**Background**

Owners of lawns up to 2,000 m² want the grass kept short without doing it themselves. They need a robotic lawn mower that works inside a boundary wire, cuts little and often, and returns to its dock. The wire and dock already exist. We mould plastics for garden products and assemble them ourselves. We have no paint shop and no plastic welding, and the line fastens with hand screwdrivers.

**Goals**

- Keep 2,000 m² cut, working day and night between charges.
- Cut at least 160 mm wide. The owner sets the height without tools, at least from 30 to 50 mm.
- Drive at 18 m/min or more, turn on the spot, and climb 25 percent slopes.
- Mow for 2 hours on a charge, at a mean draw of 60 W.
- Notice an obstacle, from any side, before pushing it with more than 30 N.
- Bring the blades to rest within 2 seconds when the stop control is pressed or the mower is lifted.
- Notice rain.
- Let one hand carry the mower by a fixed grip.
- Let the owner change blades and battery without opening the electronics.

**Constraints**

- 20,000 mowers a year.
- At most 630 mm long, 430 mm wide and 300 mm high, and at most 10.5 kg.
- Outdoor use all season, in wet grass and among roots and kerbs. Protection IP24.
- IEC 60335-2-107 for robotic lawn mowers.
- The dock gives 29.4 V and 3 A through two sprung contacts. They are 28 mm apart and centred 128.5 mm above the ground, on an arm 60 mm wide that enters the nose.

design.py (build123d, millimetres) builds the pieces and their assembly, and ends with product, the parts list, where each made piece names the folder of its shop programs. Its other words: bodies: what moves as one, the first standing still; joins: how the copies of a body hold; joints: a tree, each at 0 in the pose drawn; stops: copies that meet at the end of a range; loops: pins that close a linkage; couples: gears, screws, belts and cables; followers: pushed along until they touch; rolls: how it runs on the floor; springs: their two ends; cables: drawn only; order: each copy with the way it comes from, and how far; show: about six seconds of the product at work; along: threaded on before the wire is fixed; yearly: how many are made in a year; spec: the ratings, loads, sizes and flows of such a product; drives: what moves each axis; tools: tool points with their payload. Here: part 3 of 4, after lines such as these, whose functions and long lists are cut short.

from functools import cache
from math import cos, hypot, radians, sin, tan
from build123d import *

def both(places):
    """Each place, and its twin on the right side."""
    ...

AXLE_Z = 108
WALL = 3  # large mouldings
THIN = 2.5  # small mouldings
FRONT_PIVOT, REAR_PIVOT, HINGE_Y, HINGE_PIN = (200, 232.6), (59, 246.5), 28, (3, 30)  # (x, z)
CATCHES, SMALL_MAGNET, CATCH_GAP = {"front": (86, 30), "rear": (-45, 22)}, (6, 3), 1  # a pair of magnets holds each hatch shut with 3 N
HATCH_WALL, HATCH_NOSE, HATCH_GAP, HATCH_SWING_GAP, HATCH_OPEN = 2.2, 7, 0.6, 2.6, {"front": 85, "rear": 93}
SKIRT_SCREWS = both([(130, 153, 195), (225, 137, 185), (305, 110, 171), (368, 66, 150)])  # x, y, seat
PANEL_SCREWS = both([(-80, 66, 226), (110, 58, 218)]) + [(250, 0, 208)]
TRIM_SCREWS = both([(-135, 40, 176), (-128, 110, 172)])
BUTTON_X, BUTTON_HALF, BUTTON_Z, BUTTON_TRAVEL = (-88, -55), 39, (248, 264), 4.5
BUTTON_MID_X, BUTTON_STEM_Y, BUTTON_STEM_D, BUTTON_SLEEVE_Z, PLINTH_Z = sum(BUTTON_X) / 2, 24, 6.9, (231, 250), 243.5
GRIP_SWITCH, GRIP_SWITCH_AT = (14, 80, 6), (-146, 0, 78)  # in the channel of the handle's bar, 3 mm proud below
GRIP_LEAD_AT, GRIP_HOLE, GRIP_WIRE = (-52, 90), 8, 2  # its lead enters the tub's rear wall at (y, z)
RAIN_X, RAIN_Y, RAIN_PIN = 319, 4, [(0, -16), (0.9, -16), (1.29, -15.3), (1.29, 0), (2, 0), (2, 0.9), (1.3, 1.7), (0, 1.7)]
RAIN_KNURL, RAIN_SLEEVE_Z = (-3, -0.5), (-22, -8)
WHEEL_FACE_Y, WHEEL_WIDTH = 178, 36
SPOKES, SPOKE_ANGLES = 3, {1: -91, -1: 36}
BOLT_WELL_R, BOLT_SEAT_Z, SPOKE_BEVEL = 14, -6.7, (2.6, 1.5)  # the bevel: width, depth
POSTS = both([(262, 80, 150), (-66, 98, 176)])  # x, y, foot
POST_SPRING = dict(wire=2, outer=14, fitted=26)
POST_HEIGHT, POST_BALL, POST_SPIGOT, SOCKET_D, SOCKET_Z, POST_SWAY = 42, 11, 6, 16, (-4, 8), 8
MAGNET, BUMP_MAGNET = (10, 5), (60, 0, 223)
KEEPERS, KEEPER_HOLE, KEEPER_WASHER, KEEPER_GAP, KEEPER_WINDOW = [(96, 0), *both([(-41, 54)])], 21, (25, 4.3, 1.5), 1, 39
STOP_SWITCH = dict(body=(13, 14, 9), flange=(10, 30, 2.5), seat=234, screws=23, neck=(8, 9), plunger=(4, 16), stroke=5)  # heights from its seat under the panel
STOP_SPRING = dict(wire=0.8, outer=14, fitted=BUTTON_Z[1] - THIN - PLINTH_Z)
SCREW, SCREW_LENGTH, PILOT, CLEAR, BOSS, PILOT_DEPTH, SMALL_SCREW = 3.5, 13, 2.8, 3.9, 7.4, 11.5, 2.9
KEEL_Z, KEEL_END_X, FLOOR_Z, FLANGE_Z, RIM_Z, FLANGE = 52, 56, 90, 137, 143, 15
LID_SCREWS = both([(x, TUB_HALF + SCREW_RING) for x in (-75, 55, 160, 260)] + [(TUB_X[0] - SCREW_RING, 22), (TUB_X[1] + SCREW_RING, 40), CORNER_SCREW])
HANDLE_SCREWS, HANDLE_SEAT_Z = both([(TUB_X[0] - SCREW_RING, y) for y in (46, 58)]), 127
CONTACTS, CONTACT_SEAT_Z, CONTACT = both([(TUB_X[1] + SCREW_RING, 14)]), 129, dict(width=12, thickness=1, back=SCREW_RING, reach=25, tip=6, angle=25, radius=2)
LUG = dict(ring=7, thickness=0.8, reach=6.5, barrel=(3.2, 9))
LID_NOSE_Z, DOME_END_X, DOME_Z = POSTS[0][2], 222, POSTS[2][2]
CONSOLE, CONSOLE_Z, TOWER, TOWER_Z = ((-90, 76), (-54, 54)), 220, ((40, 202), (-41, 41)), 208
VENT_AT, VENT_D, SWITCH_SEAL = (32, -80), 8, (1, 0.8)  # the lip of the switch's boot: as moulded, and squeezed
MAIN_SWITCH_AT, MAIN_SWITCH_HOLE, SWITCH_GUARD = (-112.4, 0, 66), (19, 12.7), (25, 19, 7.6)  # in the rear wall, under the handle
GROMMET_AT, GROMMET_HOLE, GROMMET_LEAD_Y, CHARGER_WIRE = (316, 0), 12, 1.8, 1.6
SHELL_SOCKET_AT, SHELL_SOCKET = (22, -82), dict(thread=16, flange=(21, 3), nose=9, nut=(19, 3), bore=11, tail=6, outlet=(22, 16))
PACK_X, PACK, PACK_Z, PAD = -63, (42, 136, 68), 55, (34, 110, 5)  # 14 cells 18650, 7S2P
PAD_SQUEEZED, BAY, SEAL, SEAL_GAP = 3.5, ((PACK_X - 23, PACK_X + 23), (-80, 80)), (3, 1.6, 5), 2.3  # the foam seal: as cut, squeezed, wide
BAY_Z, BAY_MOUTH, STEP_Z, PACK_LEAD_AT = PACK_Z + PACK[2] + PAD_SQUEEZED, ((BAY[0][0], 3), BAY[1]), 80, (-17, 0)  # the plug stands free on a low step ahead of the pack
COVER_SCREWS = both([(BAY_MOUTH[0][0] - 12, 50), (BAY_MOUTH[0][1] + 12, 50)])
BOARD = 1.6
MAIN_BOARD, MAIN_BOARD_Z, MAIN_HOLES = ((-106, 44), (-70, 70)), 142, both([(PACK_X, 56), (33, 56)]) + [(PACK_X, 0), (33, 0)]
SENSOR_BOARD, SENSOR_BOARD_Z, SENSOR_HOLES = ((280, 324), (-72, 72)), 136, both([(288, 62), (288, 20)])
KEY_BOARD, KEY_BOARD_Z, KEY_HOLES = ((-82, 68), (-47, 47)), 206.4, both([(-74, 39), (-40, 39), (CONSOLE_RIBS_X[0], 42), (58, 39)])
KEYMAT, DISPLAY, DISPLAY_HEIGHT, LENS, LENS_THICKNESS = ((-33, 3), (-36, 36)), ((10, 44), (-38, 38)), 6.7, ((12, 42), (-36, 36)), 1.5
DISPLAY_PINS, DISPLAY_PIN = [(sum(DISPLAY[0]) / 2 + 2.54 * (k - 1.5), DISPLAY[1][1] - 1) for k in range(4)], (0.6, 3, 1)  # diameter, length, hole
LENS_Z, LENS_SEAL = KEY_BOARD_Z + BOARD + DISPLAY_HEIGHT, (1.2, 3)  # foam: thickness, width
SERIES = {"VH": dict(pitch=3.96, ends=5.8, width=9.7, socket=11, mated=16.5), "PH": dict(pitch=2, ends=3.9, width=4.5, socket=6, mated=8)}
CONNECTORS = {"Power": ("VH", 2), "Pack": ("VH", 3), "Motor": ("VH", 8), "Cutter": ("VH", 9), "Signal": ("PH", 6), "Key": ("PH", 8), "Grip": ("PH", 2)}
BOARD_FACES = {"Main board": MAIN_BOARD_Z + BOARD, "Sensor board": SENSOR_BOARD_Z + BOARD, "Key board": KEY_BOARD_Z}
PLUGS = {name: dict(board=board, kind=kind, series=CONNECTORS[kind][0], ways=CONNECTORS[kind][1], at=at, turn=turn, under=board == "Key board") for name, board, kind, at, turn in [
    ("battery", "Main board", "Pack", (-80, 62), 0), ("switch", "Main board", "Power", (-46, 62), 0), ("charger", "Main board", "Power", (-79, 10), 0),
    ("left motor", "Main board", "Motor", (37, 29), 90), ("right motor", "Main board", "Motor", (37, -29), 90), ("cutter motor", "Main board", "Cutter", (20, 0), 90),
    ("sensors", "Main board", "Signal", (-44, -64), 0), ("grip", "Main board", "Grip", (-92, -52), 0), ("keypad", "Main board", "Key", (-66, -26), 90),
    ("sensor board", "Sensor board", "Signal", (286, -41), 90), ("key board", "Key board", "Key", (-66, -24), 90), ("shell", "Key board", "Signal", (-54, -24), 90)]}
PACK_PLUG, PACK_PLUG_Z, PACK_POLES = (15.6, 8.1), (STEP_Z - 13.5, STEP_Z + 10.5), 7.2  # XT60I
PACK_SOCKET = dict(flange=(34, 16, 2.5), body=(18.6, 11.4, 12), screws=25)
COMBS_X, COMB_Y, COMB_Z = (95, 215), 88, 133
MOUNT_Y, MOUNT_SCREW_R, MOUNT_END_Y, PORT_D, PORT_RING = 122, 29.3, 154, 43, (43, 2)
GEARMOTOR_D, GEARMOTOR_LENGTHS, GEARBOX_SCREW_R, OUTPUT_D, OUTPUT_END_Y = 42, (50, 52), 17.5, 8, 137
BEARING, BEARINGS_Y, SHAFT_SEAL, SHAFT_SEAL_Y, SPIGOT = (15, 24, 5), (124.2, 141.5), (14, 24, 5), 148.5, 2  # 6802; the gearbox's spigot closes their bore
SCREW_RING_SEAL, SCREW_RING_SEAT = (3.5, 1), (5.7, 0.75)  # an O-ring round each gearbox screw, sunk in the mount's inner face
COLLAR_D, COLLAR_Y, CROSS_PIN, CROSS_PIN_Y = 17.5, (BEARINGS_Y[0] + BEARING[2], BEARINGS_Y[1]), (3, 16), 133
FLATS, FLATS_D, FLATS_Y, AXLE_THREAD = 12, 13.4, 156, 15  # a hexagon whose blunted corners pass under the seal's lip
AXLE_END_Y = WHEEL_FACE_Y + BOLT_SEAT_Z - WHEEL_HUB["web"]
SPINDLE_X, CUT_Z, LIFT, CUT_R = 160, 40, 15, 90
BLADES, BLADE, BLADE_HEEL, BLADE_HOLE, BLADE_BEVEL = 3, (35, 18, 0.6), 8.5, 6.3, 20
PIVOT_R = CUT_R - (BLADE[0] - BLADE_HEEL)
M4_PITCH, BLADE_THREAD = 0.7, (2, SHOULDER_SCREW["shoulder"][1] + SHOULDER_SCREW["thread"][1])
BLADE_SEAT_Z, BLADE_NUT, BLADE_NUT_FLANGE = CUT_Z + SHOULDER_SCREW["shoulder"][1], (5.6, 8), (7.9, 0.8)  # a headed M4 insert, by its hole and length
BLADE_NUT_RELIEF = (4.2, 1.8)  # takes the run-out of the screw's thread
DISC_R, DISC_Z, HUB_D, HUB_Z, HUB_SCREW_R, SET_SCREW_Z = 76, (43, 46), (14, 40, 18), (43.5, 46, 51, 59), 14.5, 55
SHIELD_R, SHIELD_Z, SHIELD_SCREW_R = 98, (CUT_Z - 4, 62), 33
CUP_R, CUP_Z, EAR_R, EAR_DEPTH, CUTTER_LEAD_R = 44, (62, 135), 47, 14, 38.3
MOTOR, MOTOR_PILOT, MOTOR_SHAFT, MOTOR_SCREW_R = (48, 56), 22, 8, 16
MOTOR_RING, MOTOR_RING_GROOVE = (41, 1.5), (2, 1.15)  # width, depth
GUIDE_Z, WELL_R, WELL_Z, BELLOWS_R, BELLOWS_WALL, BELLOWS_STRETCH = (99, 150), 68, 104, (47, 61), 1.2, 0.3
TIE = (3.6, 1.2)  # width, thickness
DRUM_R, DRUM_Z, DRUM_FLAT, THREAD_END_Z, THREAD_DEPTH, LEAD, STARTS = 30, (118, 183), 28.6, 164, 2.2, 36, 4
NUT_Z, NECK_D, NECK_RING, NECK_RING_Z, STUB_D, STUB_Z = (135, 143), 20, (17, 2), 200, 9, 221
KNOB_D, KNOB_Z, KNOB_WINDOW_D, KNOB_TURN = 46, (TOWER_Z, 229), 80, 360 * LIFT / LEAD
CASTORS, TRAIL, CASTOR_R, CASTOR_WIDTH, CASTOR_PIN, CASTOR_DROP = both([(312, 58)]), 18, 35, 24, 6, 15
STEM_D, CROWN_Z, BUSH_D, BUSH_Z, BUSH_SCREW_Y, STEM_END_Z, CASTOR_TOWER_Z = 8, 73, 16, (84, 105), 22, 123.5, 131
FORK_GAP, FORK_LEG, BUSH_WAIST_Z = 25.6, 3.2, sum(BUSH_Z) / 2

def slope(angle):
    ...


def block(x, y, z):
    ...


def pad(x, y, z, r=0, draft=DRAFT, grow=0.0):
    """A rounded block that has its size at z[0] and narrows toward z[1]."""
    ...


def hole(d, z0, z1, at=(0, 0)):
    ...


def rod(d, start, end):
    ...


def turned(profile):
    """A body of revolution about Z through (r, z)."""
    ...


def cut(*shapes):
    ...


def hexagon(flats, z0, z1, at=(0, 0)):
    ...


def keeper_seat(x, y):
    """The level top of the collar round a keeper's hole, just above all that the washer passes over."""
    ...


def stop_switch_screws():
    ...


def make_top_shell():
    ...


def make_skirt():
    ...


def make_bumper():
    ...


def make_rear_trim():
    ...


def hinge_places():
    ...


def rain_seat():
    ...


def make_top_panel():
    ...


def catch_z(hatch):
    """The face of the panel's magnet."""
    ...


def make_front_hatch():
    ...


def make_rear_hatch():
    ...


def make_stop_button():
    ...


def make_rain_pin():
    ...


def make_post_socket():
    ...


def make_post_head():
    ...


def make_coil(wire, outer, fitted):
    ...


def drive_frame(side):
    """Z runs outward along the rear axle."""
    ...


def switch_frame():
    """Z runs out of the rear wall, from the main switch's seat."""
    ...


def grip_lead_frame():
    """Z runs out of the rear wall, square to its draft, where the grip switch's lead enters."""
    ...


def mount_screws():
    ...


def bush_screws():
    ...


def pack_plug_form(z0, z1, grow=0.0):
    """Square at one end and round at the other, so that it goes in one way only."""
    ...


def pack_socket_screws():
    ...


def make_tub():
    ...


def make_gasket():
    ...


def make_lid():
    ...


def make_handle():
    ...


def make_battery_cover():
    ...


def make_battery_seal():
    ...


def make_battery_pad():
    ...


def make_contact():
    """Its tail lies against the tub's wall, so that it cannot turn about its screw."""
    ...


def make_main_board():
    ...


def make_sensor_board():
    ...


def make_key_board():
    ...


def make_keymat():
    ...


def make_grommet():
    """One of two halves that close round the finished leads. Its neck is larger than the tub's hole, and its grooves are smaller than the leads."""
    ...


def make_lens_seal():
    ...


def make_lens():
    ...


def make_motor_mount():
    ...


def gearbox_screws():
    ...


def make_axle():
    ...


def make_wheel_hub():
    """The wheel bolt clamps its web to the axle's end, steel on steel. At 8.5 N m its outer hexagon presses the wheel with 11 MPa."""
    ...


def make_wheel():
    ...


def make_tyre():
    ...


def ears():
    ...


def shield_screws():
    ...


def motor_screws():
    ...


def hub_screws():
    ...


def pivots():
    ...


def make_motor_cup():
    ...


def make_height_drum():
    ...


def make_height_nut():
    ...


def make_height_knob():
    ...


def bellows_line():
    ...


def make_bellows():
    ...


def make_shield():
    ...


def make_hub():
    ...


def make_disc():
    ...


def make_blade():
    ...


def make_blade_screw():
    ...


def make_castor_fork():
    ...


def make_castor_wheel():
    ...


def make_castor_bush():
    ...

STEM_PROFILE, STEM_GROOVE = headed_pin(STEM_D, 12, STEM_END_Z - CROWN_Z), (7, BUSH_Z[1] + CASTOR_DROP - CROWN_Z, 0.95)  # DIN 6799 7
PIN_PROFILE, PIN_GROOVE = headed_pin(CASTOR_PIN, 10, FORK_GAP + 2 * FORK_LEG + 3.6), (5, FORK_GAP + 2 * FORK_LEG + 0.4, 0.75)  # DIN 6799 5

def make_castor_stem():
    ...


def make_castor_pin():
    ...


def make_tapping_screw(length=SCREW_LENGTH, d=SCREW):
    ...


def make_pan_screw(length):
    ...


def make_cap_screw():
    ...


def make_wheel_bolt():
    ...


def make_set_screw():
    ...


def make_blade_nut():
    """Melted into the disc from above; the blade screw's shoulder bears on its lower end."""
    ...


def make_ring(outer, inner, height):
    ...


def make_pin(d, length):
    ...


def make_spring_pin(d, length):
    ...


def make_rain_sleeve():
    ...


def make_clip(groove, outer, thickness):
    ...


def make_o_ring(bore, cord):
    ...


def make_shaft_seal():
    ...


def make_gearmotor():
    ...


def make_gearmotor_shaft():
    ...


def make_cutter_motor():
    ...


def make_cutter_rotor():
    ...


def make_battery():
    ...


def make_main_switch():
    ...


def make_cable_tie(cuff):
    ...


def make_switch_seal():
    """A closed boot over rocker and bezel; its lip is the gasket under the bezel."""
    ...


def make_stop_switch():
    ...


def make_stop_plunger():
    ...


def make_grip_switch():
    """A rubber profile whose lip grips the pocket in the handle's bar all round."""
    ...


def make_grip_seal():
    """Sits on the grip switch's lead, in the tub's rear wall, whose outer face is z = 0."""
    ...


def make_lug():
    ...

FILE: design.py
def make_shell_socket():
    """Fitted from inside the lid, whose outer face is z = 0."""
    s, (flange, thick) = SHELL_SOCKET, SHELL_SOCKET["flange"]
    with BuildPart() as socket:
        add([hole(s["thread"], -WALL - s["tail"], s["nose"]), hole(flange, -WALL - thick, -WALL)])
        cut(hole(s["bore"], 0, s["nose"]))
    return socket.part


def make_socket_nut():
    flats, high = SHELL_SOCKET["nut"]
    with BuildPart() as nut:
        add(hexagon(flats, 0, high))
        cut(hole(SHELL_SOCKET["thread"], -1, high + 1))
    return nut.part


def make_shell_plug():
    s, (reach, z) = SHELL_SOCKET, SHELL_SOCKET["outlet"]
    with BuildPart() as plug:
        add([hole(s["bore"] + 0.04, 1, s["nose"]), hole(s["thread"] - 1, s["nose"], z + 6), rod(s["bore"], (0, 0, z), (reach, 0, z))])
    return plug.part


def make_vent():
    r = VENT_D / 2
    with BuildPart() as vent:
        add(turned([(0, 3), (r + 2, 3), (r + 3, 2), (r + 3, 0), (r, 0), (r, -WALL), (r + 0.5, -WALL), (r - 0.8, -WALL - 2.5), (r - 1.5, -WALL - 2.5), (r - 1.5, 2), (0, 2)]))
    return vent.part


def plug_form(series, ways, z0, z1, wall=0.0):
    size = SERIES[series]
    x, y = ((ways - 1) * size["pitch"] + size["ends"]) / 2 - wall, size["width"] / 2 - wall
    return block((-x, x), (-y, y), (z0, z1))


def make_plug(series, ways, play=0.0):
    size = SERIES[series]
    with BuildPart() as plug:
        add([plug_form(series, ways, 2, size["socket"], 0.7 + play), plug_form(series, ways, size["socket"], size["mated"]), block((-1, 1), (0, size["width"] / 2), (2, size["socket"]))])  # with its key
    return plug.part


def make_socket(series, ways):
    with BuildPart() as socket:
        add(plug_form(series, ways, 0, SERIES[series]["socket"]))
        cut(make_plug(series, ways, 0.02))
    return socket.part


def make_pack_plug():
    with BuildPart() as plug:
        add(pack_plug_form(*PACK_PLUG_Z))
    return plug.part


def make_pack_socket():
    roof, span = STEP_Z + WALL, PACK_SOCKET["screws"]
    with BuildPart() as socket:
        add([pad((-x / 2, x / 2), (-y / 2, y / 2), (roof, roof + z), y / 4, 0) for x, y, z in (PACK_SOCKET["flange"], PACK_SOCKET["body"])])
        cut(pack_plug_form(roof - 1, PACK_PLUG_Z[1], -0.02), [hole(3.2, roof - 1, roof + 4, (side * span / 2, 0)) for side in (1, -1)])
    return socket.part


def make_display():
    """It lies flat on the key board, and its own pins are soldered through."""
    with BuildPart() as display:
        add([hole(DISPLAY_PIN[0], -DISPLAY_PIN[1], 1, at) for at in DISPLAY_PINS])
        add(pad(*DISPLAY, (0, 2.5), 1, 0))
        add(pad(*DISPLAY, (2.5, DISPLAY_HEIGHT), 0, 0, -2))
    return display.part


# ---------------------------------------------------------------- The mower

def at(x, y, z=0.0, down=False):
    return Location((x, y, z), (180 * down, 0, 0))


def plug_place(name):
    plug = PLUGS[name]
    return at(*plug["at"], BOARD_FACES[plug["board"]], plug["under"]) * Rot(0, 0, plug["turn"])


def plugs_of(kind):
    return [name for name, plug in PLUGS.items() if plug["kind"] == kind]


if __name__ == "__main__":
    SIDES = (1, -1)  # left, right
    drives = [drive_frame(side) for side in SIDES]
    turning = [drive_frame(side) * Rot(0, 0, SPOKE_ANGLES[side]) for side in SIDES]
    cutter, castors = at(SPINDLE_X, 0), [at(*c) for c in CASTORS]
    blades = [cutter * Rot(0, 0, 360 * k / BLADES) * at(PIVOT_R, 0) for k in range(BLADES)]
    castor_pins = [c * Location((-TRAIL, FORK_GAP / 2 + FORK_LEG + 0.05, CASTOR_R), (90, 0, 0)) for c in castors]
    stems = both([(BUTTON_MID_X, BUTTON_STEM_Y)])
    keepers = [at(*p, keeper_seat(*p) + KEEPER_GAP) for p in KEEPERS]
    lugs = [at(*p, CONTACT_SEAT_Z - CONTACT["thickness"], True) for p in CONTACTS]
    shell_socket, stop_switch = at(*SHELL_SOCKET_AT, DOME_Z), at(BUTTON_MID_X, 0, STOP_SWITCH["seat"])
    screw, short_screw, small_screw, pan_screw = make_tapping_screw(), make_tapping_screw(9.5), make_tapping_screw(9.5, SMALL_SCREW), make_pan_screw(8)
    bearing_inner, bearing_outer = make_ring(17.9, BEARING[0], BEARING[2]), make_ring(BEARING[1], 17.96, BEARING[2])
    magnet, small_magnet = make_pin(*MAGNET), make_pin(*SMALL_MAGNET)

    def each(shape, places):
        return [place * shape for place in places]

    def connectors(make, kind):
        return each(make(*CONNECTORS[kind]), map(plug_place, plugs_of(kind)))

    assembly = Compound(children=[
        Location() * make_tub(),  # Tub-1
        Location() * make_gasket(),  # Gasket-1
        Location() * make_lid(),  # Lid-1
        *each(screw, [at(*p, RIM_Z + WALL) for p in LID_SCREWS]),  # Lid screw
        Location() * make_handle(),  # Handle-1
        *each(screw, [at(*p, HANDLE_SEAT_Z - THIN, True) for p in HANDLE_SCREWS]),  # Handle screw
        at(*GRIP_SWITCH_AT) * make_grip_switch(),  # Grip switch-1
        grip_lead_frame() * make_grip_seal(),  # Grip seal-1
        switch_frame() * at(0, 0, SWITCH_SEAL[1]) * make_main_switch(),  # Main switch-1
        switch_frame() * make_switch_seal(),  # Switch seal-1
        at(*VENT_AT, KEEL_Z, True) * make_vent(),  # Vent-1
        at(PACK_X, 0, PACK_Z) * make_battery(),  # Battery-1
        *each(make_battery_pad(), [at(PACK_X, 0, z) for z in (PACK_Z - PAD_SQUEEZED, BAY_Z - PAD[2])]),  # Battery pad
        at(0, 0, KEEL_Z - (SEAL[0] + SEAL[1]) / 2) * make_battery_seal(),  # Battery seal-1
        Location() * make_battery_cover(),  # Battery cover-1
        *each(screw, [at(*p, KEEL_Z - SEAL[1] - THIN, True) for p in COVER_SCREWS]),  # Cover screw
        at(0, 0, MAIN_BOARD_Z) * make_main_board(),  # Main board-1
        *each(short_screw, [at(*p, MAIN_BOARD_Z + BOARD) for p in MAIN_HOLES]),  # Main board screw
        at(0, 0, SENSOR_BOARD_Z) * make_sensor_board(),  # Sensor board-1
        *each(short_screw, [at(*p, SENSOR_BOARD_Z + BOARD) for p in SENSOR_HOLES]),  # Sensor board screw
        at(0, 0, KEY_BOARD_Z) * make_key_board(),  # Key board-1
        *each(short_screw, [at(*p, KEY_BOARD_Z, True) for p in KEY_HOLES]),  # Key board screw
        *connectors(make_socket, "Power"),  # Power socket
        *connectors(make_plug, "Power"),  # Power plug
        *connectors(make_socket, "Motor"),  # Motor socket
        *connectors(make_plug, "Motor"),  # Motor plug
        *connectors(make_socket, "Signal"),  # Signal socket
        *connectors(make_plug, "Signal"),  # Signal plug
        *connectors(make_socket, "Pack"),  # Pack socket
        *connectors(make_plug, "Pack"),  # Pack plug
        *connectors(make_socket, "Cutter"),  # Cutter socket
        *connectors(make_plug, "Cutter"),  # Cutter plug
        *connectors(make_socket, "Key"),  # Key socket
        *connectors(make_plug, "Key"),  # Key plug
        *connectors(make_socket, "Grip"),  # Grip socket
        *connectors(make_plug, "Grip"),  # Grip plug
        shell_socket * make_shell_socket(),  # Shell socket-1
        shell_socket * make_socket_nut(),  # Socket nut-1
        shell_socket * make_shell_plug(),  # Shell plug-1
        at(*PACK_LEAD_AT) * make_pack_socket(),  # Battery socket-1
        *each(small_screw, [at(*p, STEP_Z + WALL + PACK_SOCKET["flange"][2]) for p in pack_socket_screws()]),  # Socket screw
        at(*PACK_LEAD_AT) * make_pack_plug(),  # Battery plug-1
        Location() * make_keymat(),  # Keymat-1
        at(0, 0, KEY_BOARD_Z + BOARD) * make_display(),  # Display-1
        at(0, 0, LENS_Z) * make_lens(),  # Lens-1
        at(0, 0, LENS_Z + LENS_THICKNESS) * make_lens_seal(),  # Lens seal-1
        *each(make_grommet(), [at(*GROMMET_AT, FLOOR_Z + WALL) * Rot(0, 0, turn) for turn in (0, 180)]),  # Grommet
        *each(make_contact(), [at(*p, CONTACT_SEAT_Z - CONTACT["thickness"]) for p in CONTACTS]),  # Charging contact
        *each(make_lug(), lugs),  # Contact lug
        *each(short_screw, [place * at(0, 0, LUG["thickness"]) for place in lugs]),  # Contact screw

        *each(make_gearmotor(), drives),  # Gearmotor
        *each(make_gearmotor_shaft(), turning),  # Gearmotor shaft
        *each(make_motor_mount(), drives),  # Motor mount
        *each(make_o_ring(*SCREW_RING_SEAL), [d * at(*p, MOUNT_Y + SCREW_RING_SEAT[1] / 2) for d in drives for p in gearbox_screws()]),  # Screw seal
        *each(make_cap_screw(), [d * at(*p, MOUNT_Y + WALL) for d in drives for p in gearbox_screws()]),  # Gearbox screw
        *each(screw, [d * at(*p, MOUNT_Y + WALL) for d in drives for p in mount_screws()]),  # Mount screw
        *each(make_o_ring(*PORT_RING), [d * at(0, 0, MOUNT_Y - 0.8) for d in drives]),  # Port ring
        *each(bearing_outer, [d * at(0, 0, y) for d in drives for y in BEARINGS_Y]),  # Bearing outer ring
        *each(bearing_inner, [d * at(0, 0, y) for d in drives for y in BEARINGS_Y]),  # Bearing inner ring
        *each(make_shaft_seal(), [d * at(0, 0, SHAFT_SEAL_Y) for d in drives]),  # Shaft seal
        *each(make_axle(), turning),  # Axle
        *each(make_spring_pin(*CROSS_PIN), [t * Location((-CROSS_PIN[1] / 2, 0, CROSS_PIN_Y), (0, 90, 0)) for t in turning]),  # Cross pin
        *each(make_wheel_hub(), [t * at(0, 0, WHEEL_FACE_Y) for t in turning]),  # Wheel hub
        *each(make_wheel(), [t * at(0, 0, WHEEL_FACE_Y) for t in turning]),  # Wheel
        *each(make_tyre(), [t * at(0, 0, WHEEL_FACE_Y) for t in turning]),  # Tyre
        *each(make_ring(24, 8.4, 2), [t * at(0, 0, WHEEL_FACE_Y + BOLT_SEAT_Z) for t in turning]),  # Wheel washer
        *each(make_wheel_bolt(), [t * at(0, 0, WHEEL_FACE_Y + BOLT_SEAT_Z + 2) for t in turning]),  # Wheel bolt

        cutter * make_motor_cup(),  # Motor cup-1
        cutter * at(0, 0, CUP_Z[0] + WALL - MOTOR_RING_GROOVE[1] / 2) * make_o_ring(*MOTOR_RING),  # Motor ring-1
        cutter * make_cutter_motor(),  # Cutter motor-1
        cutter * make_cutter_rotor(),  # Cutter rotor-1
        *each(pan_screw, [cutter * at(*p, CUP_Z[0], True) for p in motor_screws()]),  # Motor screw
        cutter * make_height_nut(),  # Height nut-1
        *each(screw, [cutter * at(*p, NUT_Z[0] + THIN) for p in ears()]),  # Nut screw
        cutter * make_height_drum(),  # Height drum-1
        cutter * at(0, 0, NECK_RING_Z) * make_o_ring(*NECK_RING),  # Neck ring-1
        cutter * make_height_knob(),  # Height knob-1
        cutter * at(0, 0, STUB_Z + THIN) * screw,  # Knob screw-1
        cutter * make_bellows(),  # Bellows-1
        cutter * at(0, 0, WELL_Z - TIE[0] - 0.1) * make_cable_tie(bellows_line()[-1][0]),  # Upper tie-1
        cutter * at(0, 0, SHIELD_Z[1] + 0.1) * make_cable_tie(bellows_line()[0][0]),  # Lower tie-1
        cutter * make_shield(),  # Shield-1
        *each(screw, [cutter * at(*p, SHIELD_Z[1] - THIN, True) for p in shield_screws()]),  # Shield screw
        cutter * make_hub(),  # Hub-1
        cutter * Location((MOTOR_SHAFT / 2 + 4.5, 0, SET_SCREW_Z), (0, 90, 0)) * make_set_screw(),  # Set screw-1
        cutter * make_disc(),  # Disc-1
        *each(pan_screw, [cutter * at(*p, DISC_Z[0], True) for p in hub_screws()]),  # Disc screw
        *each(make_blade(), [b * at(0, 0, CUT_Z) for b in blades]),  # Blade
        *each(make_blade_screw(), [b * at(0, 0, CUT_Z) for b in blades]),  # Blade screw
        *each(make_blade_nut(), [cutter * at(*p, BLADE_SEAT_Z) for p in pivots()]),  # Blade nut

        *each(make_castor_bush(), castors),  # Castor bush
        *each(screw, [at(*p, FLOOR_Z - WALL, True) for p in bush_screws()]),  # Bush screw
        *each(make_castor_fork(), castors),  # Castor fork
        *each(make_castor_stem(), [c * at(0, 0, CROWN_Z) for c in castors]),  # Castor stem
        *each(make_clip(7, 14, 0.9), [c * at(0, 0, CROWN_Z + STEM_GROOVE[1] + 0.02) for c in castors]),  # Stem clip
        *each(magnet, [c * at(0, 0, STEM_END_Z) for c in castors]),  # Lift magnet
        *each(make_castor_wheel(), [c * Location((-TRAIL, 0, CASTOR_R), (90, 0, 0)) for c in castors]),  # Castor wheel
        *each(make_castor_pin(), castor_pins),  # Castor pin
        *each(make_clip(5, 11, 0.7), [p * at(0, 0, PIN_GROOVE[1] + 0.02) for p in castor_pins]),  # Pin clip

        *each(make_coil(**POST_SPRING), [at(*p) for p in POSTS]),  # Post spring

        *each(make_post_head(), [at(*p) for p in POSTS]),  # Post head
        *each(make_post_socket(), [at(x, y, z + POST_HEIGHT) for x, y, z in POSTS]),  # Post socket
        Location() * make_top_shell(),  # Top shell-1
        Location() * make_skirt(),  # Skirt-1
        *each(screw, [at(x, y, z - THIN, True) for x, y, z in SKIRT_SCREWS]),  # Skirt screw
        Location() * make_bumper(),  # Bumper-1
        Location() * make_rear_trim(),  # Rear trim-1
        *each(screw, [at(x, y, z - THIN, True) for x, y, z in TRIM_SCREWS]),  # Trim screw
        Location() * make_top_panel(),  # Top panel-1
        *each(screw, [at(x, y, z - THIN, True) for x, y, z in PANEL_SCREWS]),  # Panel screw
        *each(make_rain_pin(), [at(*p, rain_seat()) for p in both([(RAIN_X, RAIN_Y)])]),  # Rain pin
        *each(make_rain_sleeve(), [at(*p, rain_seat()) for p in both([(RAIN_X, RAIN_Y)])]),  # Rain sleeve
        *each(small_magnet, [at(*p, catch_z(hatch), True) for hatch, p in CATCHES.items()]),  # Panel magnet
        *each(small_magnet, [at(*p, catch_z(hatch) + CATCH_GAP) for hatch, p in CATCHES.items()]),  # Hatch magnet
        at(*BUMP_MAGNET) * magnet,  # Bump magnet-1
        Location() * make_front_hatch(),  # Front hatch-1
        Location() * make_rear_hatch(),  # Rear hatch-1
        *each(make_pin(*HINGE_PIN), [Location((x, y + HINGE_PIN[1] / 2, z), (90, 0, 0)) for x, y, z in hinge_places()]),  # Hinge pin
        Location() * make_stop_button(),  # Stop button-1
        *each(make_coil(**STOP_SPRING), [at(*p, PLINTH_Z) for p in stems]),  # Stop spring
        *each(make_ring(9, 4.3, 0.8), [at(*p, BUTTON_SLEEVE_Z[0], True) for p in stems]),  # Stop washer
        *each(screw, [at(*p, BUTTON_SLEEVE_Z[0] - 0.8, True) for p in stems]),  # Stop screw
        stop_switch * make_stop_switch(),  # Stop switch-1
        stop_switch * make_stop_plunger(),  # Stop plunger-1
        *each(small_screw, [at(*p, STOP_SWITCH["seat"] - STOP_SWITCH["flange"][2], True) for p in stop_switch_screws()]),  # Switch screw
        *each(make_ring(*KEEPER_WASHER), keepers),  # Keeper washer
        *each(short_screw, [place * at(0, 0, KEEPER_WASHER[2]) for place in keepers]),  # Keeper screw
    ])


def copies(name, count, first=1):
    return [f"{name}-{k}" for k in range(first, first + count)]


def made(name, material, finish):
    return {name: {"folder": name.lower().replace(" ", "_"), "material": material, "finish": finish}}


def tapped(d, pitch, places, mouth, floor):
    return [{"male": False, "d": d, "pitch": pitch, "from": [*p, mouth], "to": [*p, floor]} for p in places]


def put(names, way=None, travel=60, **words):
    return {"put": [names] if isinstance(names, str) else names, **({"from": list(way), "travel": travel} if way else {}), **words}


UP, DOWN, AHEAD, BEHIND, ACROSS = (0, 0, 1), (0, 0, -1), (1, 0, 0), (-1, 0, 0), (0, 1, 0)
WHEELS = [(1, "left", 1), (2, "right", -1)]
BLACK, DARK, GLOSS = "#1c1c1e plastic", "#37393d plastic", "#343b48 plastic"
GEARMOTOR = "brushless DC gear motor 42 mm, 24 V 30 W, 150:1 in three stages, 4.5 N m, with Hall sensors"
CUTTER_MOTOR = "brushless motor 48 mm, 24 V 65 W, 3500 rpm, with Hall sensors, a winding thermistor, two 608-2RS bearings and a shaft seal"
STOP_UNIT = "sealed plunger switch, two normally closed contacts, 30 V 0.1 A, IP67, opens after 1.5 of its 5 mm"
GRIP_UNIT = "sealed ribbon switch in a rubber profile 80 x 14 x 6, closes at 15 N, IP67, with end resistor, lead and wall seal"
MOULDED = [("Top shell", "ASA", "#f8762c plastic"), ("Skirt", "ASA", DARK), ("Bumper", "TPE", "#495055 plastic"), ("Rear trim", "ASA", BLACK), ("Top panel", "ASA", GLOSS),
           ("Front hatch", "ASA", GLOSS), ("Rear hatch", "ASA", GLOSS), ("Stop button", "ASA", "#e0182d plastic"), ("Post socket", "rubber EPDM", "black rubber"),
           ("Post head", "acetal (POM)", "white plastic"), ("Tub", "PP-GF30", BLACK), ("Lid", "PP-GF30", DARK), ("Gasket", "silicone", "white plastic"), ("Handle", "PP-GF30", BLACK),
           ("Battery cover", "PP-GF30", BLACK), ("Keymat", "silicone", "light grey plastic"), ("Grommet", "rubber EPDM", "black rubber"), ("Wheel", "PP-GF30", "#242527 plastic"),
           ("Tyre", "TPE", "#2a2b2d plastic"), ("Motor cup", "PA6-GF30", BLACK), ("Height nut", "acetal (POM)", "white plastic"), ("Height drum", "PA6-GF30", DARK),
           ("Height knob", "ASA", "#f8762c plastic"), ("Bellows", "rubber EPDM", "black rubber"), ("Shield", "PP", BLACK), ("Disc", "PA6-GF30", DARK),
           ("Castor bush", "acetal (POM)", BLACK), ("Castor fork", "PA6-GF30", BLACK), ("Castor wheel", "PP", BLACK)]
OTHERS = [("Axle", "stainless steel 303", "stainless steel"), ("Wheel hub", "sintered steel", "zinc steel"), ("Motor mount", "aluminium A380", "aluminium"), ("Hub", "aluminium A380", "aluminium"), ("Blade", "stainless steel 420", "stainless steel"),
          ("Blade screw", "bolt steel 23MnB4", "zinc steel"), ("Castor stem", "stainless steel 304", "stainless steel"), ("Castor pin", "stainless steel 304", "stainless steel"),
          ("Rain pin", "stainless steel 304", "stainless steel"), ("Post spring", "spring steel", "zinc steel"), ("Stop spring", "stainless steel 304", "stainless steel"),
          ("Charging contact", "phosphor bronze", "nickel"), ("Battery seal", "foam", "black rubber"), ("Battery pad", "foam", "dark grey plastic"), ("Lens", "PC", "clear"),
          ("Lens seal", "foam", "dark grey plastic"), ("Main board", "FR4", "green plastic"), ("Sensor board", "FR4", "green plastic"), ("Key board", "FR4", "green plastic")]
# Wheel bolts, set screw, blade, disc, motor and gearbox screws come with a locking patch (DIN 267-28), and are listed by their plain sizes
STANDARD = {"TAPPING 3.5x13": [f"{use} screw" for use in ("Lid", "Handle", "Cover", "Mount", "Nut", "Knob", "Shield", "Bush", "Skirt", "Trim", "Panel", "Stop")],
            "TAPPING 3.5x9.5": [f"{use} screw" for use in ("Main board", "Sensor board", "Key board", "Contact", "Keeper")],
            "TAPPING 2.9x9.5": ["Socket screw", "Switch screw"], "ISO4762 M3x8": ["Gearbox screw"], "ISO7045 M4x8": ["Motor screw", "Disc screw"], "ISO4026 M4x5": ["Set screw"], "ISO4017 M8x16": ["Wheel bolt"],
            "ISO7089 M4": ["Stop washer"], "ISO2338 3x30": ["Hinge pin"], "DIN6799 7": ["Stem clip"], "DIN6799 5": ["Pin clip"], "ORING 43x2": ["Port ring"], "ORING 17x2": ["Neck ring"],
            "MAGNET 10x5": ["Bump magnet", "Lift magnet"], "MAGNET 6x3": ["Panel magnet", "Hatch magnet"], "ORING 3.5x1": ["Screw seal"], "ORING 41x1.5": ["Motor ring"], "SWITCH rocker": ["Main switch"]}
pieces = {name: entry for row in MOULDED + OTHERS for name, entry in made(*row).items()} | {name: {"bought": size} for size, names in STANDARD.items() for name in names} | {
    "Gearmotor": {"bought": GEARMOTOR, "material": "steel", "finish": "zinc steel", "grams": 735, "threads": tapped(3, 0.5, gearbox_screws(), MOUNT_Y, MOUNT_Y - 8)},
    "Gearmotor shaft": {"bought": GEARMOTOR, "material": "steel", "finish": "steel", "grams": 14},
    "Cutter motor": {"bought": CUTTER_MOTOR, "material": "steel", "finish": "zinc steel", "grams": 510, "threads": tapped(4, 0.7, motor_screws(), CUP_Z[0] + WALL, CUP_Z[0] + WALL + 8)},
    "Cutter rotor": {"bought": CUTTER_MOTOR, "material": "steel", "finish": "steel", "grams": 28},
    "Battery": {"bought": "lithium-ion battery pack 25.2 V 6.0 Ah, 7S2P 18650, with protection board and thermistor", "material": "plastic", "finish": "blue plastic", "grams": 780},
    "Display": {"bought": "LCD module 76 x 34 in a steel bezel, with solder pins, 3.3 V 0.1 W, I2C", "material": "glass", "finish": "#5c6e58 plastic", "grams": 28},
    "Shaft seal": {"bought": "radial shaft seal 14 x 24 x 5", "material": "rubber NBR", "finish": "black rubber", "grams": 3},
    "Cross pin": {"bought": "slotted spring pin ISO 8752 3 x 16", "material": "spring steel", "finish": "blackened steel"},
    "Rain sleeve": {"bought": "crimp receptacle for a 2.6 mm pin", "material": "brass", "finish": "nickel"},
    "Battery socket": {"bought": "XT60I panel connector with pins, 30 A and a signal contact", "material": "plastic", "finish": "yellow plastic", "grams": 5},
    "Battery plug": {"bought": "XT60I plug with shrouded sockets, 30 A and a signal contact", "material": "plastic", "finish": "yellow plastic", "grams": 4},
    **{f"Bearing {side} ring": {"bought": "ball bearing 6802-2RS, 15 x 24 x 5, sealed", "material": "steel", "finish": "steel", "grams": grams} for side, grams in (("outer", 5), ("inner", 2.5))},
    **{f"{end} tie": {"bought": "cable tie 3.6 x 370", "material": "PA6", "finish": BLACK, "flexible": True} for end in ("Upper", "Lower")},
    "Switch seal": {"bought": "waterproof boot for a 21 x 15 rocker switch, IP65", "material": "silicone", "finish": "black rubber"},
    "Stop switch": {"bought": STOP_UNIT, "material": "plastic", "finish": BLACK, "grams": 5},
    "Stop plunger": {"bought": STOP_UNIT, "material": "plastic", "finish": "white plastic", "grams": 0.3},
    "Grip switch": {"bought": GRIP_UNIT, "material": "rubber EPDM", "finish": "black rubber", "grams": 9},
    "Grip seal": {"bought": GRIP_UNIT, "material": "rubber EPDM", "finish": "black rubber"},
    "Shell socket": {"bought": "round panel socket, 6-way, 2 A, IP67, M16 x 1, with its gasket and leads", "material": "plastic", "finish": BLACK, "grams": 7,
                     "threads": [{"male": True, "d": SHELL_SOCKET["thread"], "pitch": 1, "from": [0, 0, -WALL], "to": [0, 0, SHELL_SOCKET["nose"]]}]},
    "Socket nut": {"bought": "panel nut M16 x 1", "material": "brass", "finish": "nickel", "threads": tapped(SHELL_SOCKET["thread"], 1, [(0, 0)], 0, SHELL_SOCKET["nut"][1])},
    "Shell plug": {"bought": "round angled plug, 6-way, 2 A, IP67, keyed, push-lock", "material": "plastic", "finish": BLACK, "grams": 8},
    "Contact lug": {"bought": "crimp ring terminal M3.5, bent 90 degrees", "material": "brass", "finish": "nickel"},
    "Keeper washer": {"bought": "penny washer 4.3 x 25 x 1.5, A2", "material": "stainless steel", "finish": "stainless steel"},
    "Blade nut": {"bought": "headed heat-set insert M4 x 8.8, counterbored, 6.3 over its knurl, for a 5.6 hole", "material": "brass", "finish": "brass", "threads": tapped(4, M4_PITCH, [(0, 0)], BLADE_NUT_RELIEF[1], BLADE_NUT[1] + BLADE_NUT_FLANGE[1])},
    "Vent": {"bought": "push-in membrane vent for an 8 mm hole, IP67", "material": "silicone", "finish": "black rubber"},
    "Wheel washer": {"bought": "large washer ISO 7093 8.4 x 24 x 2", "material": "steel", "finish": "blackened steel", "grams": 6}}
pieces |= {f"{kind} {half}": {"bought": f"JST {series} {half}, {ways}-way, {10 if series == 'VH' else 2} A", "material": "plastic", "finish": "white plastic", "grams": ways * (0.4 if series == "VH" else 0.1)}
           for kind, (series, ways) in CONNECTORS.items() for half in ("socket", "plug")}
pieces["Wheel bolt"]["finish"] = "blackened steel"
for finish, names in {"stainless steel": ["Hinge pin", "Stem clip", "Pin clip"], "zinc steel": ["Gearbox screw", "Set screw"]}.items():  # they stand in the wet
    for name in names:
        pieces[name]["finish"] = finish
pieces["Axle"]["threads"] = tapped(8, 1.25, [(0, 0)], AXLE_END_Y, AXLE_END_Y - AXLE_THREAD)
pieces["Blade screw"]["threads"] = [{"male": True, "d": 4, "pitch": M4_PITCH, "from": [0, 0, BLADE_THREAD[0]], "to": [0, 0, BLADE_THREAD[1]]}]

bodies = {"chassis": ["Tub-1"],
          "cutter lift": ["Motor cup-1", "Cutter motor-1", "Motor ring-1", "Height nut-1", "Shield-1", "Lower tie-1", *copies("Motor screw", 4), *copies("Nut screw", 3), *copies("Shield screw", 3)],
          "height knob": ["Height drum-1", "Neck ring-1", "Height knob-1", "Knob screw-1"],
          "disc": ["Cutter rotor-1", "Hub-1", "Set screw-1", "Disc-1", *copies("Disc screw", 3), *copies("Blade screw", 3), *copies("Blade nut", 3)],
          "shell": ["Top shell-1", "Skirt-1", "Bumper-1", "Rear trim-1", "Top panel-1", "Bump magnet-1", "Stop switch-1", *copies("Switch screw", 2), *copies("Post socket", 4), *copies("Rain pin", 2), *copies("Stop spring", 2),
                    *copies("Rain sleeve", 2), *copies("Panel magnet", 2), *copies("Skirt screw", len(SKIRT_SCREWS)), *copies("Trim screw", len(TRIM_SCREWS)), *copies("Panel screw", len(PANEL_SCREWS))],
          "front hatch": ["Front hatch-1", "Hatch magnet-1", *copies("Hinge pin", 2)], "rear hatch": ["Rear hatch-1", "Hatch magnet-2", *copies("Hinge pin", 2, 3)],
          "stop button": ["Stop button-1", *copies("Stop washer", 2), *copies("Stop screw", 2)], "stop plunger": ["Stop plunger-1"]}
joins = [["Main switch-1", "Tub-1", "snap"], ["Grip switch-1", "Handle-1", "press"], ["Grip seal-1", "Tub-1", "snap"], *([pad_, "Battery-1", "glue"] for pad_ in copies("Battery pad", 2)), ["Display-1", "Key board-1", "solder"], ["Bumper-1", "Skirt-1", "snap"], ["Bump magnet-1", "Top shell-1", "glue"],
         *([half, "Tub-1", "snap"] for half in copies("Grommet", 2)), ["Upper tie-1", "Bellows-1", "clamp"], ["Bellows-1", "Tub-1", "clamp"], *([pin, "Top panel-1", "press"] for pin in copies("Rain pin", 2)),
         *([pin, "Front hatch-1" if k < 2 else "Rear hatch-1", "snap"] for k, pin in enumerate(copies("Hinge pin", 4))), *([nut, "Disc-1", "press"] for nut in copies("Blade nut", 3)),
         ["Hatch magnet-1", "Front hatch-1", "glue"], ["Hatch magnet-2", "Rear hatch-1", "glue"], *([piece, "Top panel-1", "glue"] for piece in copies("Panel magnet", 2))]
joints = [{"name": "height knob", "type": "hinge", "on": "chassis", "moves": "height knob", "at": [SPINDLE_X, 0, TOWER_Z], "axis": UP, "range": [-KNOB_TURN, KNOB_TURN], "holds_by": ["Neck ring-1", "Lid-1"]},
          {"name": "cutting height", "type": "slide", "on": "chassis", "moves": "cutter lift", "at": [SPINDLE_X, 0, GUIDE_Z[0]], "axis": UP, "range": [-LIFT, LIFT]},
          {"name": "cutter", "type": "hinge", "on": "cutter lift", "moves": "disc", "at": [SPINDLE_X, 0, CUP_Z[0]], "axis": UP}]
loops, drive_steps, castor_steps = [], [], []
sockets, plugs = ({board: [] for board in BOARD_FACES} for _ in range(2))

joins += [["Battery plug-1", "Battery socket-1", "press"], ["Shell plug-1", "Shell socket-1", "press"], *([f"Rain sleeve-{k}", f"Rain pin-{k}", "press"] for k in (1, 2))]
for kind in CONNECTORS:
    for k, name in enumerate(plugs_of(kind), 1):
        board = PLUGS[name]["board"]
        sockets[board].append(f"{kind} socket-{k}")
        plugs[board].append(f"{kind} plug-{k}")
        joins += [[f"{kind} socket-{k}", f"{board}-1", "solder"], [f"{kind} plug-{k}", f"{kind} socket-{k}", "press"]]

for k, point in enumerate(pivots(), 1):
    bodies[f"blade {k}"] = [f"Blade-{k}"]
    joints.append({"name": f"blade {k}", "type": "hinge", "on": "disc", "moves": f"blade {k}", "at": [SPINDLE_X + point[0], point[1], CUT_Z], "axis": UP, "holds_by": "load"})

for k, name, side in WHEELS:
    out, inward, (x, y) = (0, side, 0), (0, -side, 0), CASTORS[k - 1]
    rings = [[f"Bearing outer ring-{n}", f"Bearing inner ring-{n}"] for n in (2 * k - 1, 2 * k)]
    bodies[f"{name} wheel"] = [f"{piece}-{k}" for piece in ("Gearmotor shaft", "Axle", "Cross pin", "Wheel hub", "Wheel", "Tyre", "Wheel washer", "Wheel bolt")] + [inner for _, inner in rings]
    bodies[f"{name} castor"] = [f"{piece}-{k}" for piece in ("Castor fork", "Castor stem", "Stem clip", "Lift magnet", "Castor pin", "Pin clip")]
    bodies[f"{name} castor wheel"] = [f"Castor wheel-{k}"]
    joins += [[f"Wheel-{k}", f"Wheel hub-{k}", "overmould"], [f"Tyre-{k}", f"Wheel-{k}", "overmould"], [f"Cross pin-{k}", f"Axle-{k}", "press"], [f"Shaft seal-{k}", f"Motor mount-{k}", "press"], [f"Castor stem-{k}", f"Castor fork-{k}", "press"],
              [f"Lift magnet-{k}", f"Castor stem-{k}", "glue"], [f"Stem clip-{k}", f"Castor stem-{k}", "snap"], [f"Pin clip-{k}", f"Castor pin-{k}", "snap"],
              *([inner, f"Axle-{k}", "press"] for _, inner in rings)]
    joints += [{"name": f"{name} wheel", "type": "hinge", "on": "chassis", "moves": f"{name} wheel", "at": [0, side * BEARINGS_Y[1], AXLE_Z], "axis": ACROSS},
               {"name": f"{name} castor", "type": "turn-slide", "on": "chassis", "moves": f"{name} castor", "at": [x, y, FLOOR_Z], "axis": UP,
                "range": {"slide": [-CASTOR_DROP, 0]}, "lifted": True, "holds_by": "load"},
               {"name": f"{name} castor wheel", "type": "hinge", "on": f"{name} castor", "moves": f"{name} castor wheel", "at": [x - TRAIL, y, CASTOR_R], "axis": ACROSS}]
    pin_way = (cos(radians(SPOKE_ANGLES[side])), 0, -side * sin(radians(SPOKE_ANGLES[side])))
    drive_steps += [
        {"group": f"{name} axle", "steps": [put(f"Axle-{k}"), put(rings[0], inward, 20), put(rings[1], out, 40)]},  # pressed on by their inner rings
        {"group": f"{name} mount", "steps": [put(f"Motor mount-{k}"), put(copies("Screw seal", 4, 4 * k - 3), inward, 10)]},
        {"group": f"{name} drive", "steps": [
            put([f"Gearmotor-{k}", f"Gearmotor shaft-{k}"]), put(f"@{name} axle", out), put(f"Cross pin-{k}", pin_way, 30), put(f"@{name} mount", out),
            put(copies("Gearbox screw", 4, 4 * k - 3), out), put(f"Shaft seal-{k}", out)]},
        put(f"Port ring-{k}", out, 20), put(f"@{name} drive", out, 130), put(copies("Mount screw", 4, 4 * k - 3), out),
        {"group": f"{name} wheel", "steps": [put(f"Wheel hub-{k}"), put(f"Wheel-{k}", out), put(f"Tyre-{k}", out)]}, put(f"@{name} wheel", out), put(f"Wheel washer-{k}", out, 20), put(f"Wheel bolt-{k}", out, 30)]
    castor_steps += [
        {"group": f"{name} castor", "steps": [
            put(f"Castor fork-{k}"), put(f"Castor stem-{k}", DOWN, 100), put(f"Castor bush-{k}", UP), put(f"Stem clip-{k}", (-1, 0, 0), 20), put(f"Lift magnet-{k}", UP, 10),
            put(f"Castor wheel-{k}", DOWN), put(f"Castor pin-{k}", ACROSS), put(f"Pin clip-{k}", (-1, 0, 0), 50)]},
        put(f"@{name} castor", DOWN, 80), put(copies("Bush screw", 2, 2 * k - 1), DOWN, 100)]

# The shell sways on four like posts, each a coil spring that bends and a ball in a rubber socket; 15 N move it 4 mm.
for k, (x, y, foot) in enumerate(POSTS, 1):
    bodies[f"post {k}"], ball = [f"Post head-{k}"], [x, y, foot + POST_HEIGHT]
    joins += [[f"Post spring-{k}", "Lid-1", "press"], [f"Post spring-{k}", f"Post head-{k}", "press"], [f"Post socket-{k}", "Top shell-1", "press"]]
    joints.append({"name": "bump" if k == 1 else f"post {k}", "type": "hinge", "on": "chassis", "moves": f"post {k}", "at": [x, y, foot + POST_SPIGOT], "axis": ACROSS,
                   "range": [-POST_SWAY, POST_SWAY], "flexes": f"Post spring-{k}"})
    if k == 1:
        joints.append({"name": "shell", "type": "hinge", "on": "post 1", "moves": "shell", "at": ball, "axis": ACROSS})
    else:
        loops.append({"between": [f"post {k}", "shell"], "type": "ball", "at": ball, "axis": ACROSS})

joints += [{"name": f"{name} hatch", "type": "hinge", "on": "shell", "moves": f"{name} hatch", "at": [x, 0, z], "axis": ACROSS, "range": [0, HATCH_OPEN[name]], "holds_by": "hand"}
           for name, (x, z) in (("front", FRONT_PIVOT), ("rear", REAR_PIVOT))]
joints.append({"name": "stop", "type": "slide", "on": "shell", "moves": "stop button", "at": [BUTTON_MID_X, 0, PLINTH_Z], "axis": DOWN, "range": [0, BUTTON_TRAVEL]})
joints.append({"name": "stop plunger", "type": "slide", "on": "shell", "moves": "stop plunger", "at": [BUTTON_MID_X, 0, PLINTH_Z], "axis": DOWN, "range": [0, STOP_SWITCH["stroke"]]})

order = [
    {"group": "main switch", "steps": [put("Main switch-1"), put("Switch seal-1", BEHIND, 20)]},
    {"group": "handle", "steps": [put("Handle-1"), put("Grip switch-1", DOWN, 20)]},
    put("Tub-1"), put("Vent-1", DOWN, 20), put("@main switch", BEHIND, 40), put("Grip seal-1", BEHIND, 20), put("@handle", DOWN, 90), put(copies("Handle screw", 4), DOWN, 90),
    put("Battery socket-1", UP, 80), put(copies("Socket screw", 2), UP, 80), *castor_steps, *drive_steps,
    {"group": "height screw", "steps": [put("Height drum-1"), put("Height nut-1", DOWN, 28, lead=LEAD, at=[SPINDLE_X, 0, 0]), put("Neck ring-1", UP, 30)]},
    {"group": "cutter", "steps": [
        put("Motor cup-1"), put("Motor ring-1", UP, 100), put(["Cutter motor-1", "Cutter rotor-1"], UP, 100), put(copies("Motor screw", 4), DOWN, 30), put("Hub-1", DOWN, 30), put("Set screw-1", AHEAD, 50),
        put("@height screw", UP), put(copies("Nut screw", 3), UP, 100)]},
    put("@cutter", UP, 120), put("Bellows-1", DOWN, 80), put(["Upper tie-1", "Lower tie-1"], in_place="tied"), put("Shield-1", DOWN), put(copies("Shield screw", 3), DOWN, 40),
    # The charger's leads go out through the bare hole lugs first, and the grommet closes round them
    {"group": "grommet", "steps": [put("Grommet-1"), put("Grommet-2", BEHIND, 10)]}, put("@grommet", UP, 70),
    put(copies("Charging contact", 2), DOWN, 50), put(copies("Contact lug", 2), DOWN, 50), put(copies("Contact screw", 2), DOWN, 50),
    *({"group": board.lower(), "steps": [put(f"{board}-1"), put(sockets[board], UP, 20)]} for board in ("Main board", "Sensor board")),
    put("@main board", UP), put("@sensor board", UP), put(copies("Main board screw", len(MAIN_HOLES)) + copies("Sensor board screw", len(SENSOR_HOLES)), UP),
    put(plugs["Main board"] + plugs["Sensor board"], UP), put("Gasket-1", UP, 90),
    {"group": "key board", "steps": [put("Key board-1"), put("Display-1", UP, 20), put(sockets["Key board"], DOWN, 20), put(plugs["Key board"], DOWN, 20)]},
    {"group": "lid", "steps": [
        put("Lid-1"), put("Shell socket-1", DOWN, 50), put("Socket nut-1", UP, 20), put(["Keymat-1", "Lens seal-1"], DOWN, 90), put("Lens-1", DOWN, 90), put("@key board", DOWN, 90), put(copies("Key board screw", len(KEY_HOLES)), DOWN, 90),
        put(copies("Post spring", 4), UP), put(copies("Post head", 4), UP)]},
    put("@lid", UP, 100), put(copies("Lid screw", len(LID_SCREWS)), UP, 90), put("Height knob-1", UP, 30), put("Knob screw-1", UP, 30),
    {"group": "battery", "steps": [put("Battery-1"), put("Battery pad-1", DOWN, 10), put("Battery pad-2", UP, 10)]},
    put("@battery", DOWN, 100), put("Battery plug-1", DOWN, 50), put("Battery seal-1", DOWN, 20), put("Battery cover-1", DOWN, 20), put(copies("Cover screw", 4), DOWN, 30),
    *({"group": f"{hatch} hatch", "steps": [put(f"{hatch.title()} hatch-1"), put(f"Hatch magnet-{k}", DOWN, 20)]} for k, hatch in enumerate(CATCHES, 1)),
    {"group": "panel", "steps": [
        put("Top panel-1"), put(copies("Rain pin", 2) + copies("Panel magnet", 2), UP, 25),
        *(put(pin, path=[[0, (HINGE_PIN[1] / 2 + 2) * (-1) ** k, 0], [0, 0, 30]]) for k, pin in enumerate(copies("Hinge pin", 4), 1)),
        put(copies("Stop spring", 2), UP, 20), put("Stop button-1", UP, 50), put(copies("Stop washer", 2), DOWN, 20), put(copies("Stop screw", 2), DOWN, 30),
        put(["Stop switch-1", "Stop plunger-1"], DOWN, 30), put(copies("Switch screw", 2), DOWN, 30)]},
    {"group": "skirt", "steps": [put("Skirt-1"), put("Bumper-1", AHEAD, 240)]},
    {"group": "shell", "steps": [
        put("Top shell-1"), put(copies("Post socket", 4) + ["Bump magnet-1"], DOWN), put("@panel", UP), put(copies("Panel screw", len(PANEL_SCREWS)) + copies("Rain sleeve", 2), DOWN),
        put("Rear trim-1", DOWN, 100), put(copies("Trim screw", len(TRIM_SCREWS)), DOWN, 100), put("@skirt", DOWN, 120), put(copies("Skirt screw", len(SKIRT_SCREWS)), DOWN, 160)]},
    put("Shell plug-1", UP, 30), put("@shell", UP, 220), put(copies("Keeper washer", len(KEEPERS)), UP, 30), put(copies("Keeper screw", len(KEEPERS)), UP, 30),
    put("@front hatch", UP, 40), put("@rear hatch", UP, 40),
    {"group": "disc", "steps": [put("Disc-1"), put(copies("Blade nut", 3), UP, 20), put(copies("Blade", 3), DOWN, 20), put(copies("Blade screw", 3), DOWN, 20)]},
    put("@disc", DOWN, 40), put(copies("Disc screw", 3), DOWN, 30)]


def run(corners, radius, body="chassis"):
    """Points and directions along a line whose corners are bent to this radius."""
    points = [Vector(p) for p in corners]
    ways = [(b - a).normalized() for a, b in zip(points, points[1:])]
    marks = [(points[0], ways[0])]
    for corner, before, after in zip(points[1:], ways, ways[1:]):
        half = before.get_angle(after) / 2
        reach, inward = radius * slope(half), (after - before).normalized() * (radius / cos(radians(half)) - radius)
        marks += [(corner - before * reach, before), (corner + inward, (before + after).normalized()), (corner + after * reach, after)]
    marks.append((points[-1], ways[-1]))
    return [[body, [round(v, 2) for v in p], [round(v, 3) for v in way]] for k, (p, way) in enumerate(marks) if k == 0 or (p - marks[k - 1][0]).length > 0.3]


def cable(d, colour, corners, before=()):
    return {"d": d, "finish": f"{colour} plastic", "through": [*before, *run(corners, 3.6 * d)]}


def into(name, z, aside=0.0):
    """The last corner of a cable, at height z, and its end in the plug."""
    x, y, top = (plug_place(name) * Pos(aside, 0, SERIES[PLUGS[name]["series"]]["mated"])).position
    return [(x, y, z), (x, y, top)]


# Rails: battery 25.2 V, 2.4 A mowing, 5.8 A at rated load and 9.3 A for the second in which all motors start, through its plug, a 7 A fuse and the main switch;
#   motor rail, the same, behind a power MOSFET that the stop latch and the stop switch's second contact each open;
#   dock 29.4 V, 3 A, through the nose contacts, a 4 A fuse, a shunt, a charge MOSFET and a diode to the pack's side of the main switch;
#   the regulators' inlet, 0.16 A, through a diode each from the main switch and from the dock, so that the controller runs and charges a pack whose protection has opened;
#   12 V, 60 mA, for the commutators; 5 V, 0.3 A, for the controller, Hall sensors and sensor board; 3.3 V, 40 mA, for the I2C bus and key board.
# Left and right gearmotor (1.3 A, 2.5 A peak) and cutter motor (3.1 A, 4.2 A peak): an MC33035 commutator with a MOSFET bridge each, and an 8-core cable for three phases and three Hall sensors.
#   The cutter has a ninth core for its thermistor, and the pack a third lead for its own: the controller eases the cutter when it is hot, and charges only from 5 to 45 C.
# Stop button: two normally closed contacts on the shell itself, wherever that has swayed; shell lead, shell plug, key board and key cable of 4 + 4 cores. A broken lead is a stop.
# Grip switch: its own lead of 2 cores to the stop latch, which watches the end resistor's current. A press or a broken lead is a stop.
# Stop latch: either contact, the grip switch, both castors hanging, 30 degrees of tilt or the watchdog drops it, which brakes all three motors and opens their rail until the start key is pressed.
#   The controller also brakes at 17 degrees, and when the tail rises 5 degrees in half a second, as it does by the handle; the steepest lawn has 14.
# Bump sensor, keys and display: key cable, to the I2C bus. The bump sensor reads three axes, so it tells the direction of a knock, and a knock from a bounce.
# Rain electrodes: shell lead and key cable, to an analogue input.
# Boundary coils and lift switches: sensor board, sensor cable of 3 + 3 cores, to two analogue and two digital inputs.
#   A castor's magnet gives 30 mT on the ground and 3 mT when it hangs; its switch lets go at 5.2 mT, after 10 of the 15 mm of drop.
(pack_x, pack_y), (switch_x, _, switch_z), (grommet_x, _), (shell_x, shell_y) = PACK_LEAD_AT, MAIN_SWITCH_AT, GROMMET_AT, SHELL_SOCKET_AT
UNDER_BOARD_Z, OVER_PLUG_Z, RISER_Y, CUTTER_LEAD_Z = 136, 168.2, 79, CUP_Z[0] + 12
motor_end_y, lead_x, terminal_x = MOUNT_Y - sum(GEARMOTOR_LENGTHS), SPINDLE_X - CUTTER_LEAD_R, switch_x + 14.5
pole, socket_top, pitch = PACK_POLES / 2, STEP_Z + WALL + PACK_SOCKET["body"][2], SERIES["VH"]["pitch"]
outlet_x, outlet_z, stop_lead_z = shell_x + SHELL_SOCKET["outlet"][0], DOME_Z + SHELL_SOCKET["outlet"][1], STOP_SWITCH["seat"] - 6
stop_lead_y, loop_x, loop_z = shell_y - 1.5, outlet_x + 16, outlet_z + 22.5
cables = [
    # The wheel motors' leads leave their end caps along the axis, and so pass the ports with their plugs on
    *(cable(4, "black", [(0, side * motor_end_y, AXLE_Z), (0, 0, AXLE_Z), (67, side * 21, AXLE_Z), (67, side * 21, 175), *into(f"{name} motor", 175)]) for _, name, side in WHEELS),
    cable(4, "black", [(45, 0, 180), *into("cutter motor", 180)],
          run([(SPINDLE_X - MOTOR[0] / 2 + 0.6, 0, CUTTER_LEAD_Z + 2), (lead_x, 0, CUTTER_LEAD_Z + 2), (lead_x, 0, NUT_Z[1])], 14, "cutter lift")),
    # The grip switch's lead runs inside the handle, through the rear wall and up behind the main board
    cable(GRIP_WIRE, "grey", [(GRIP_SWITCH_AT[0], -GRIP_SWITCH[1] / 2, GRIP_SWITCH_AT[2] + 4), (GRIP_SWITCH_AT[0], GRIP_LEAD_AT[0], GRIP_SWITCH_AT[2] + 4),
                              *((grip_lead_frame() * Pos(0, 0, z)).position for z in (14, -14)),
                              (-99.8, GRIP_LEAD_AT[0], 118), (-109, GRIP_LEAD_AT[0], 132), (-109, GRIP_LEAD_AT[0], 160), *into("grip", 160)]),
    # The shell's lead and the rain leads are too short to reach a wheel, and long enough to be plugged in through the wheel arch, with the shell held 100 mm up
    cable(3, "black", [(shell_x, stop_lead_y, loop_z), (loop_x, stop_lead_y, loop_z), (loop_x, stop_lead_y, outlet_z), (outlet_x, stop_lead_y, outlet_z)],
          run([(BUTTON_MID_X + STOP_SWITCH["body"][0] / 2, 0, stop_lead_z), (-52, 0, stop_lead_z), (-57, -72, stop_lead_z), (-35, -76, stop_lead_z)], 10, "shell"))]
for k, (d, colour, dx) in enumerate(((2, "red", -pole), (2, "black", pole), (1.2, "white", 0))):
    x, y = pack_x + dx, RISER_Y + 2.5 * (2 - k)
    end = into("battery", OVER_PLUG_Z, (k - 1) * pitch)
    cables += [cable(d, colour, [(PACK_X + PACK[0] / 2, 40 + dx, 58.5), (x, 40 + dx, 58.5), (x, pack_y, 58.5), (x, pack_y, PACK_PLUG_Z[0])]),
               cable(d, colour, [(x, pack_y, socket_top), (x, pack_y, UNDER_BOARD_Z), (x, y, UNDER_BOARD_Z), (x, y, OVER_PLUG_Z), (end[0][0], y, OVER_PLUG_Z), *end])]
for side, colour in ((1, "red"), (-1, "black")):
    x, y = terminal_x + side * 1.2, side * 3.5
    cables.append(cable(2, "red", [(x, y, switch_z + 2.4), (x, y, UNDER_BOARD_Z), (x, RISER_Y - 3 - side * 1.2, UNDER_BOARD_Z), (-46 - side * pitch / 2, RISER_Y - 3 - side * 1.2, UNDER_BOARD_Z + side * 1.2),
                                   (-46 - side * pitch / 2, RISER_Y - 2, OVER_PLUG_Z), *into("switch", OVER_PLUG_Z, -side * pitch / 2)]))
    x, y, bore, track = CONTACTS[0][0] + LUG["reach"], side * CONTACTS[0][1], (grommet_x, side * GROMMET_LEAD_Y), COMB_Y + side
    cables.append(cable(CHARGER_WIRE, colour, [(x, y, CONTACT_SEAT_Z - CONTACT["thickness"] - LUG["barrel"][1]), (x, y, 79), (*bore, 79), (*bore, 112 + side), (285 + side, 42 + side, 112 + side), (240 + side, track, COMB_Z),
                                               (-95 - side, track, COMB_Z), (-95 - side, track, OVER_PLUG_Z), (-95 - side, 30, OVER_PLUG_Z), *into("charger", OVER_PLUG_Z, -side * pitch / 2)]))
    cables.append(cable(2, "grey", [*into("sensor board", 153.5, 3 * side)[::-1], (262, -41 + 3 * side, 153.5), (250, -50 + 3 * side, 140), (232 - 1.5 * side, side - COMB_Y, COMB_Z), (-44 + 3 * side, side - COMB_Y, COMB_Z),
                                    (-44 + 3 * side, side - COMB_Y, 161), *into("sensors", 161, 3 * side)]))
    cables.append(cable(2, "grey", [*into("keypad", 164 - side, 3 * side)[::-1], (-66, 30 + side, 164 - side), (-66, 30 + side, 186 + side), *into("key board", 186 + side, -3 * side)]))
    cables.append(cable(2, "grey", [(shell_x + 1.5 * side, shell_y, DOME_Z - WALL - SHELL_SOCKET["tail"]), (shell_x + 1.5 * side, shell_y, 158), (-12 + 1.5 * side, -36 + 2 * side, 158), (-12 + 1.5 * side, -36 + 2 * side, 188),
                                    *into("shell", 188, -2 * side)]))
    y = side * RAIN_Y
    cables.append(cable(1.2, "white", [(250, y, 168), (240, y, 180), (215, y - 50, 180), (130, shell_y + 2.5 + side * 0.7, outlet_z), (outlet_x, shell_y + 2.5 + side * 0.7, outlet_z)],
                        run([(RAIN_X, y, rain_seat() + RAIN_SLEEVE_Z[0]), (RAIN_X, y, 168), (300, y, 168)], 4.5, "shell")))
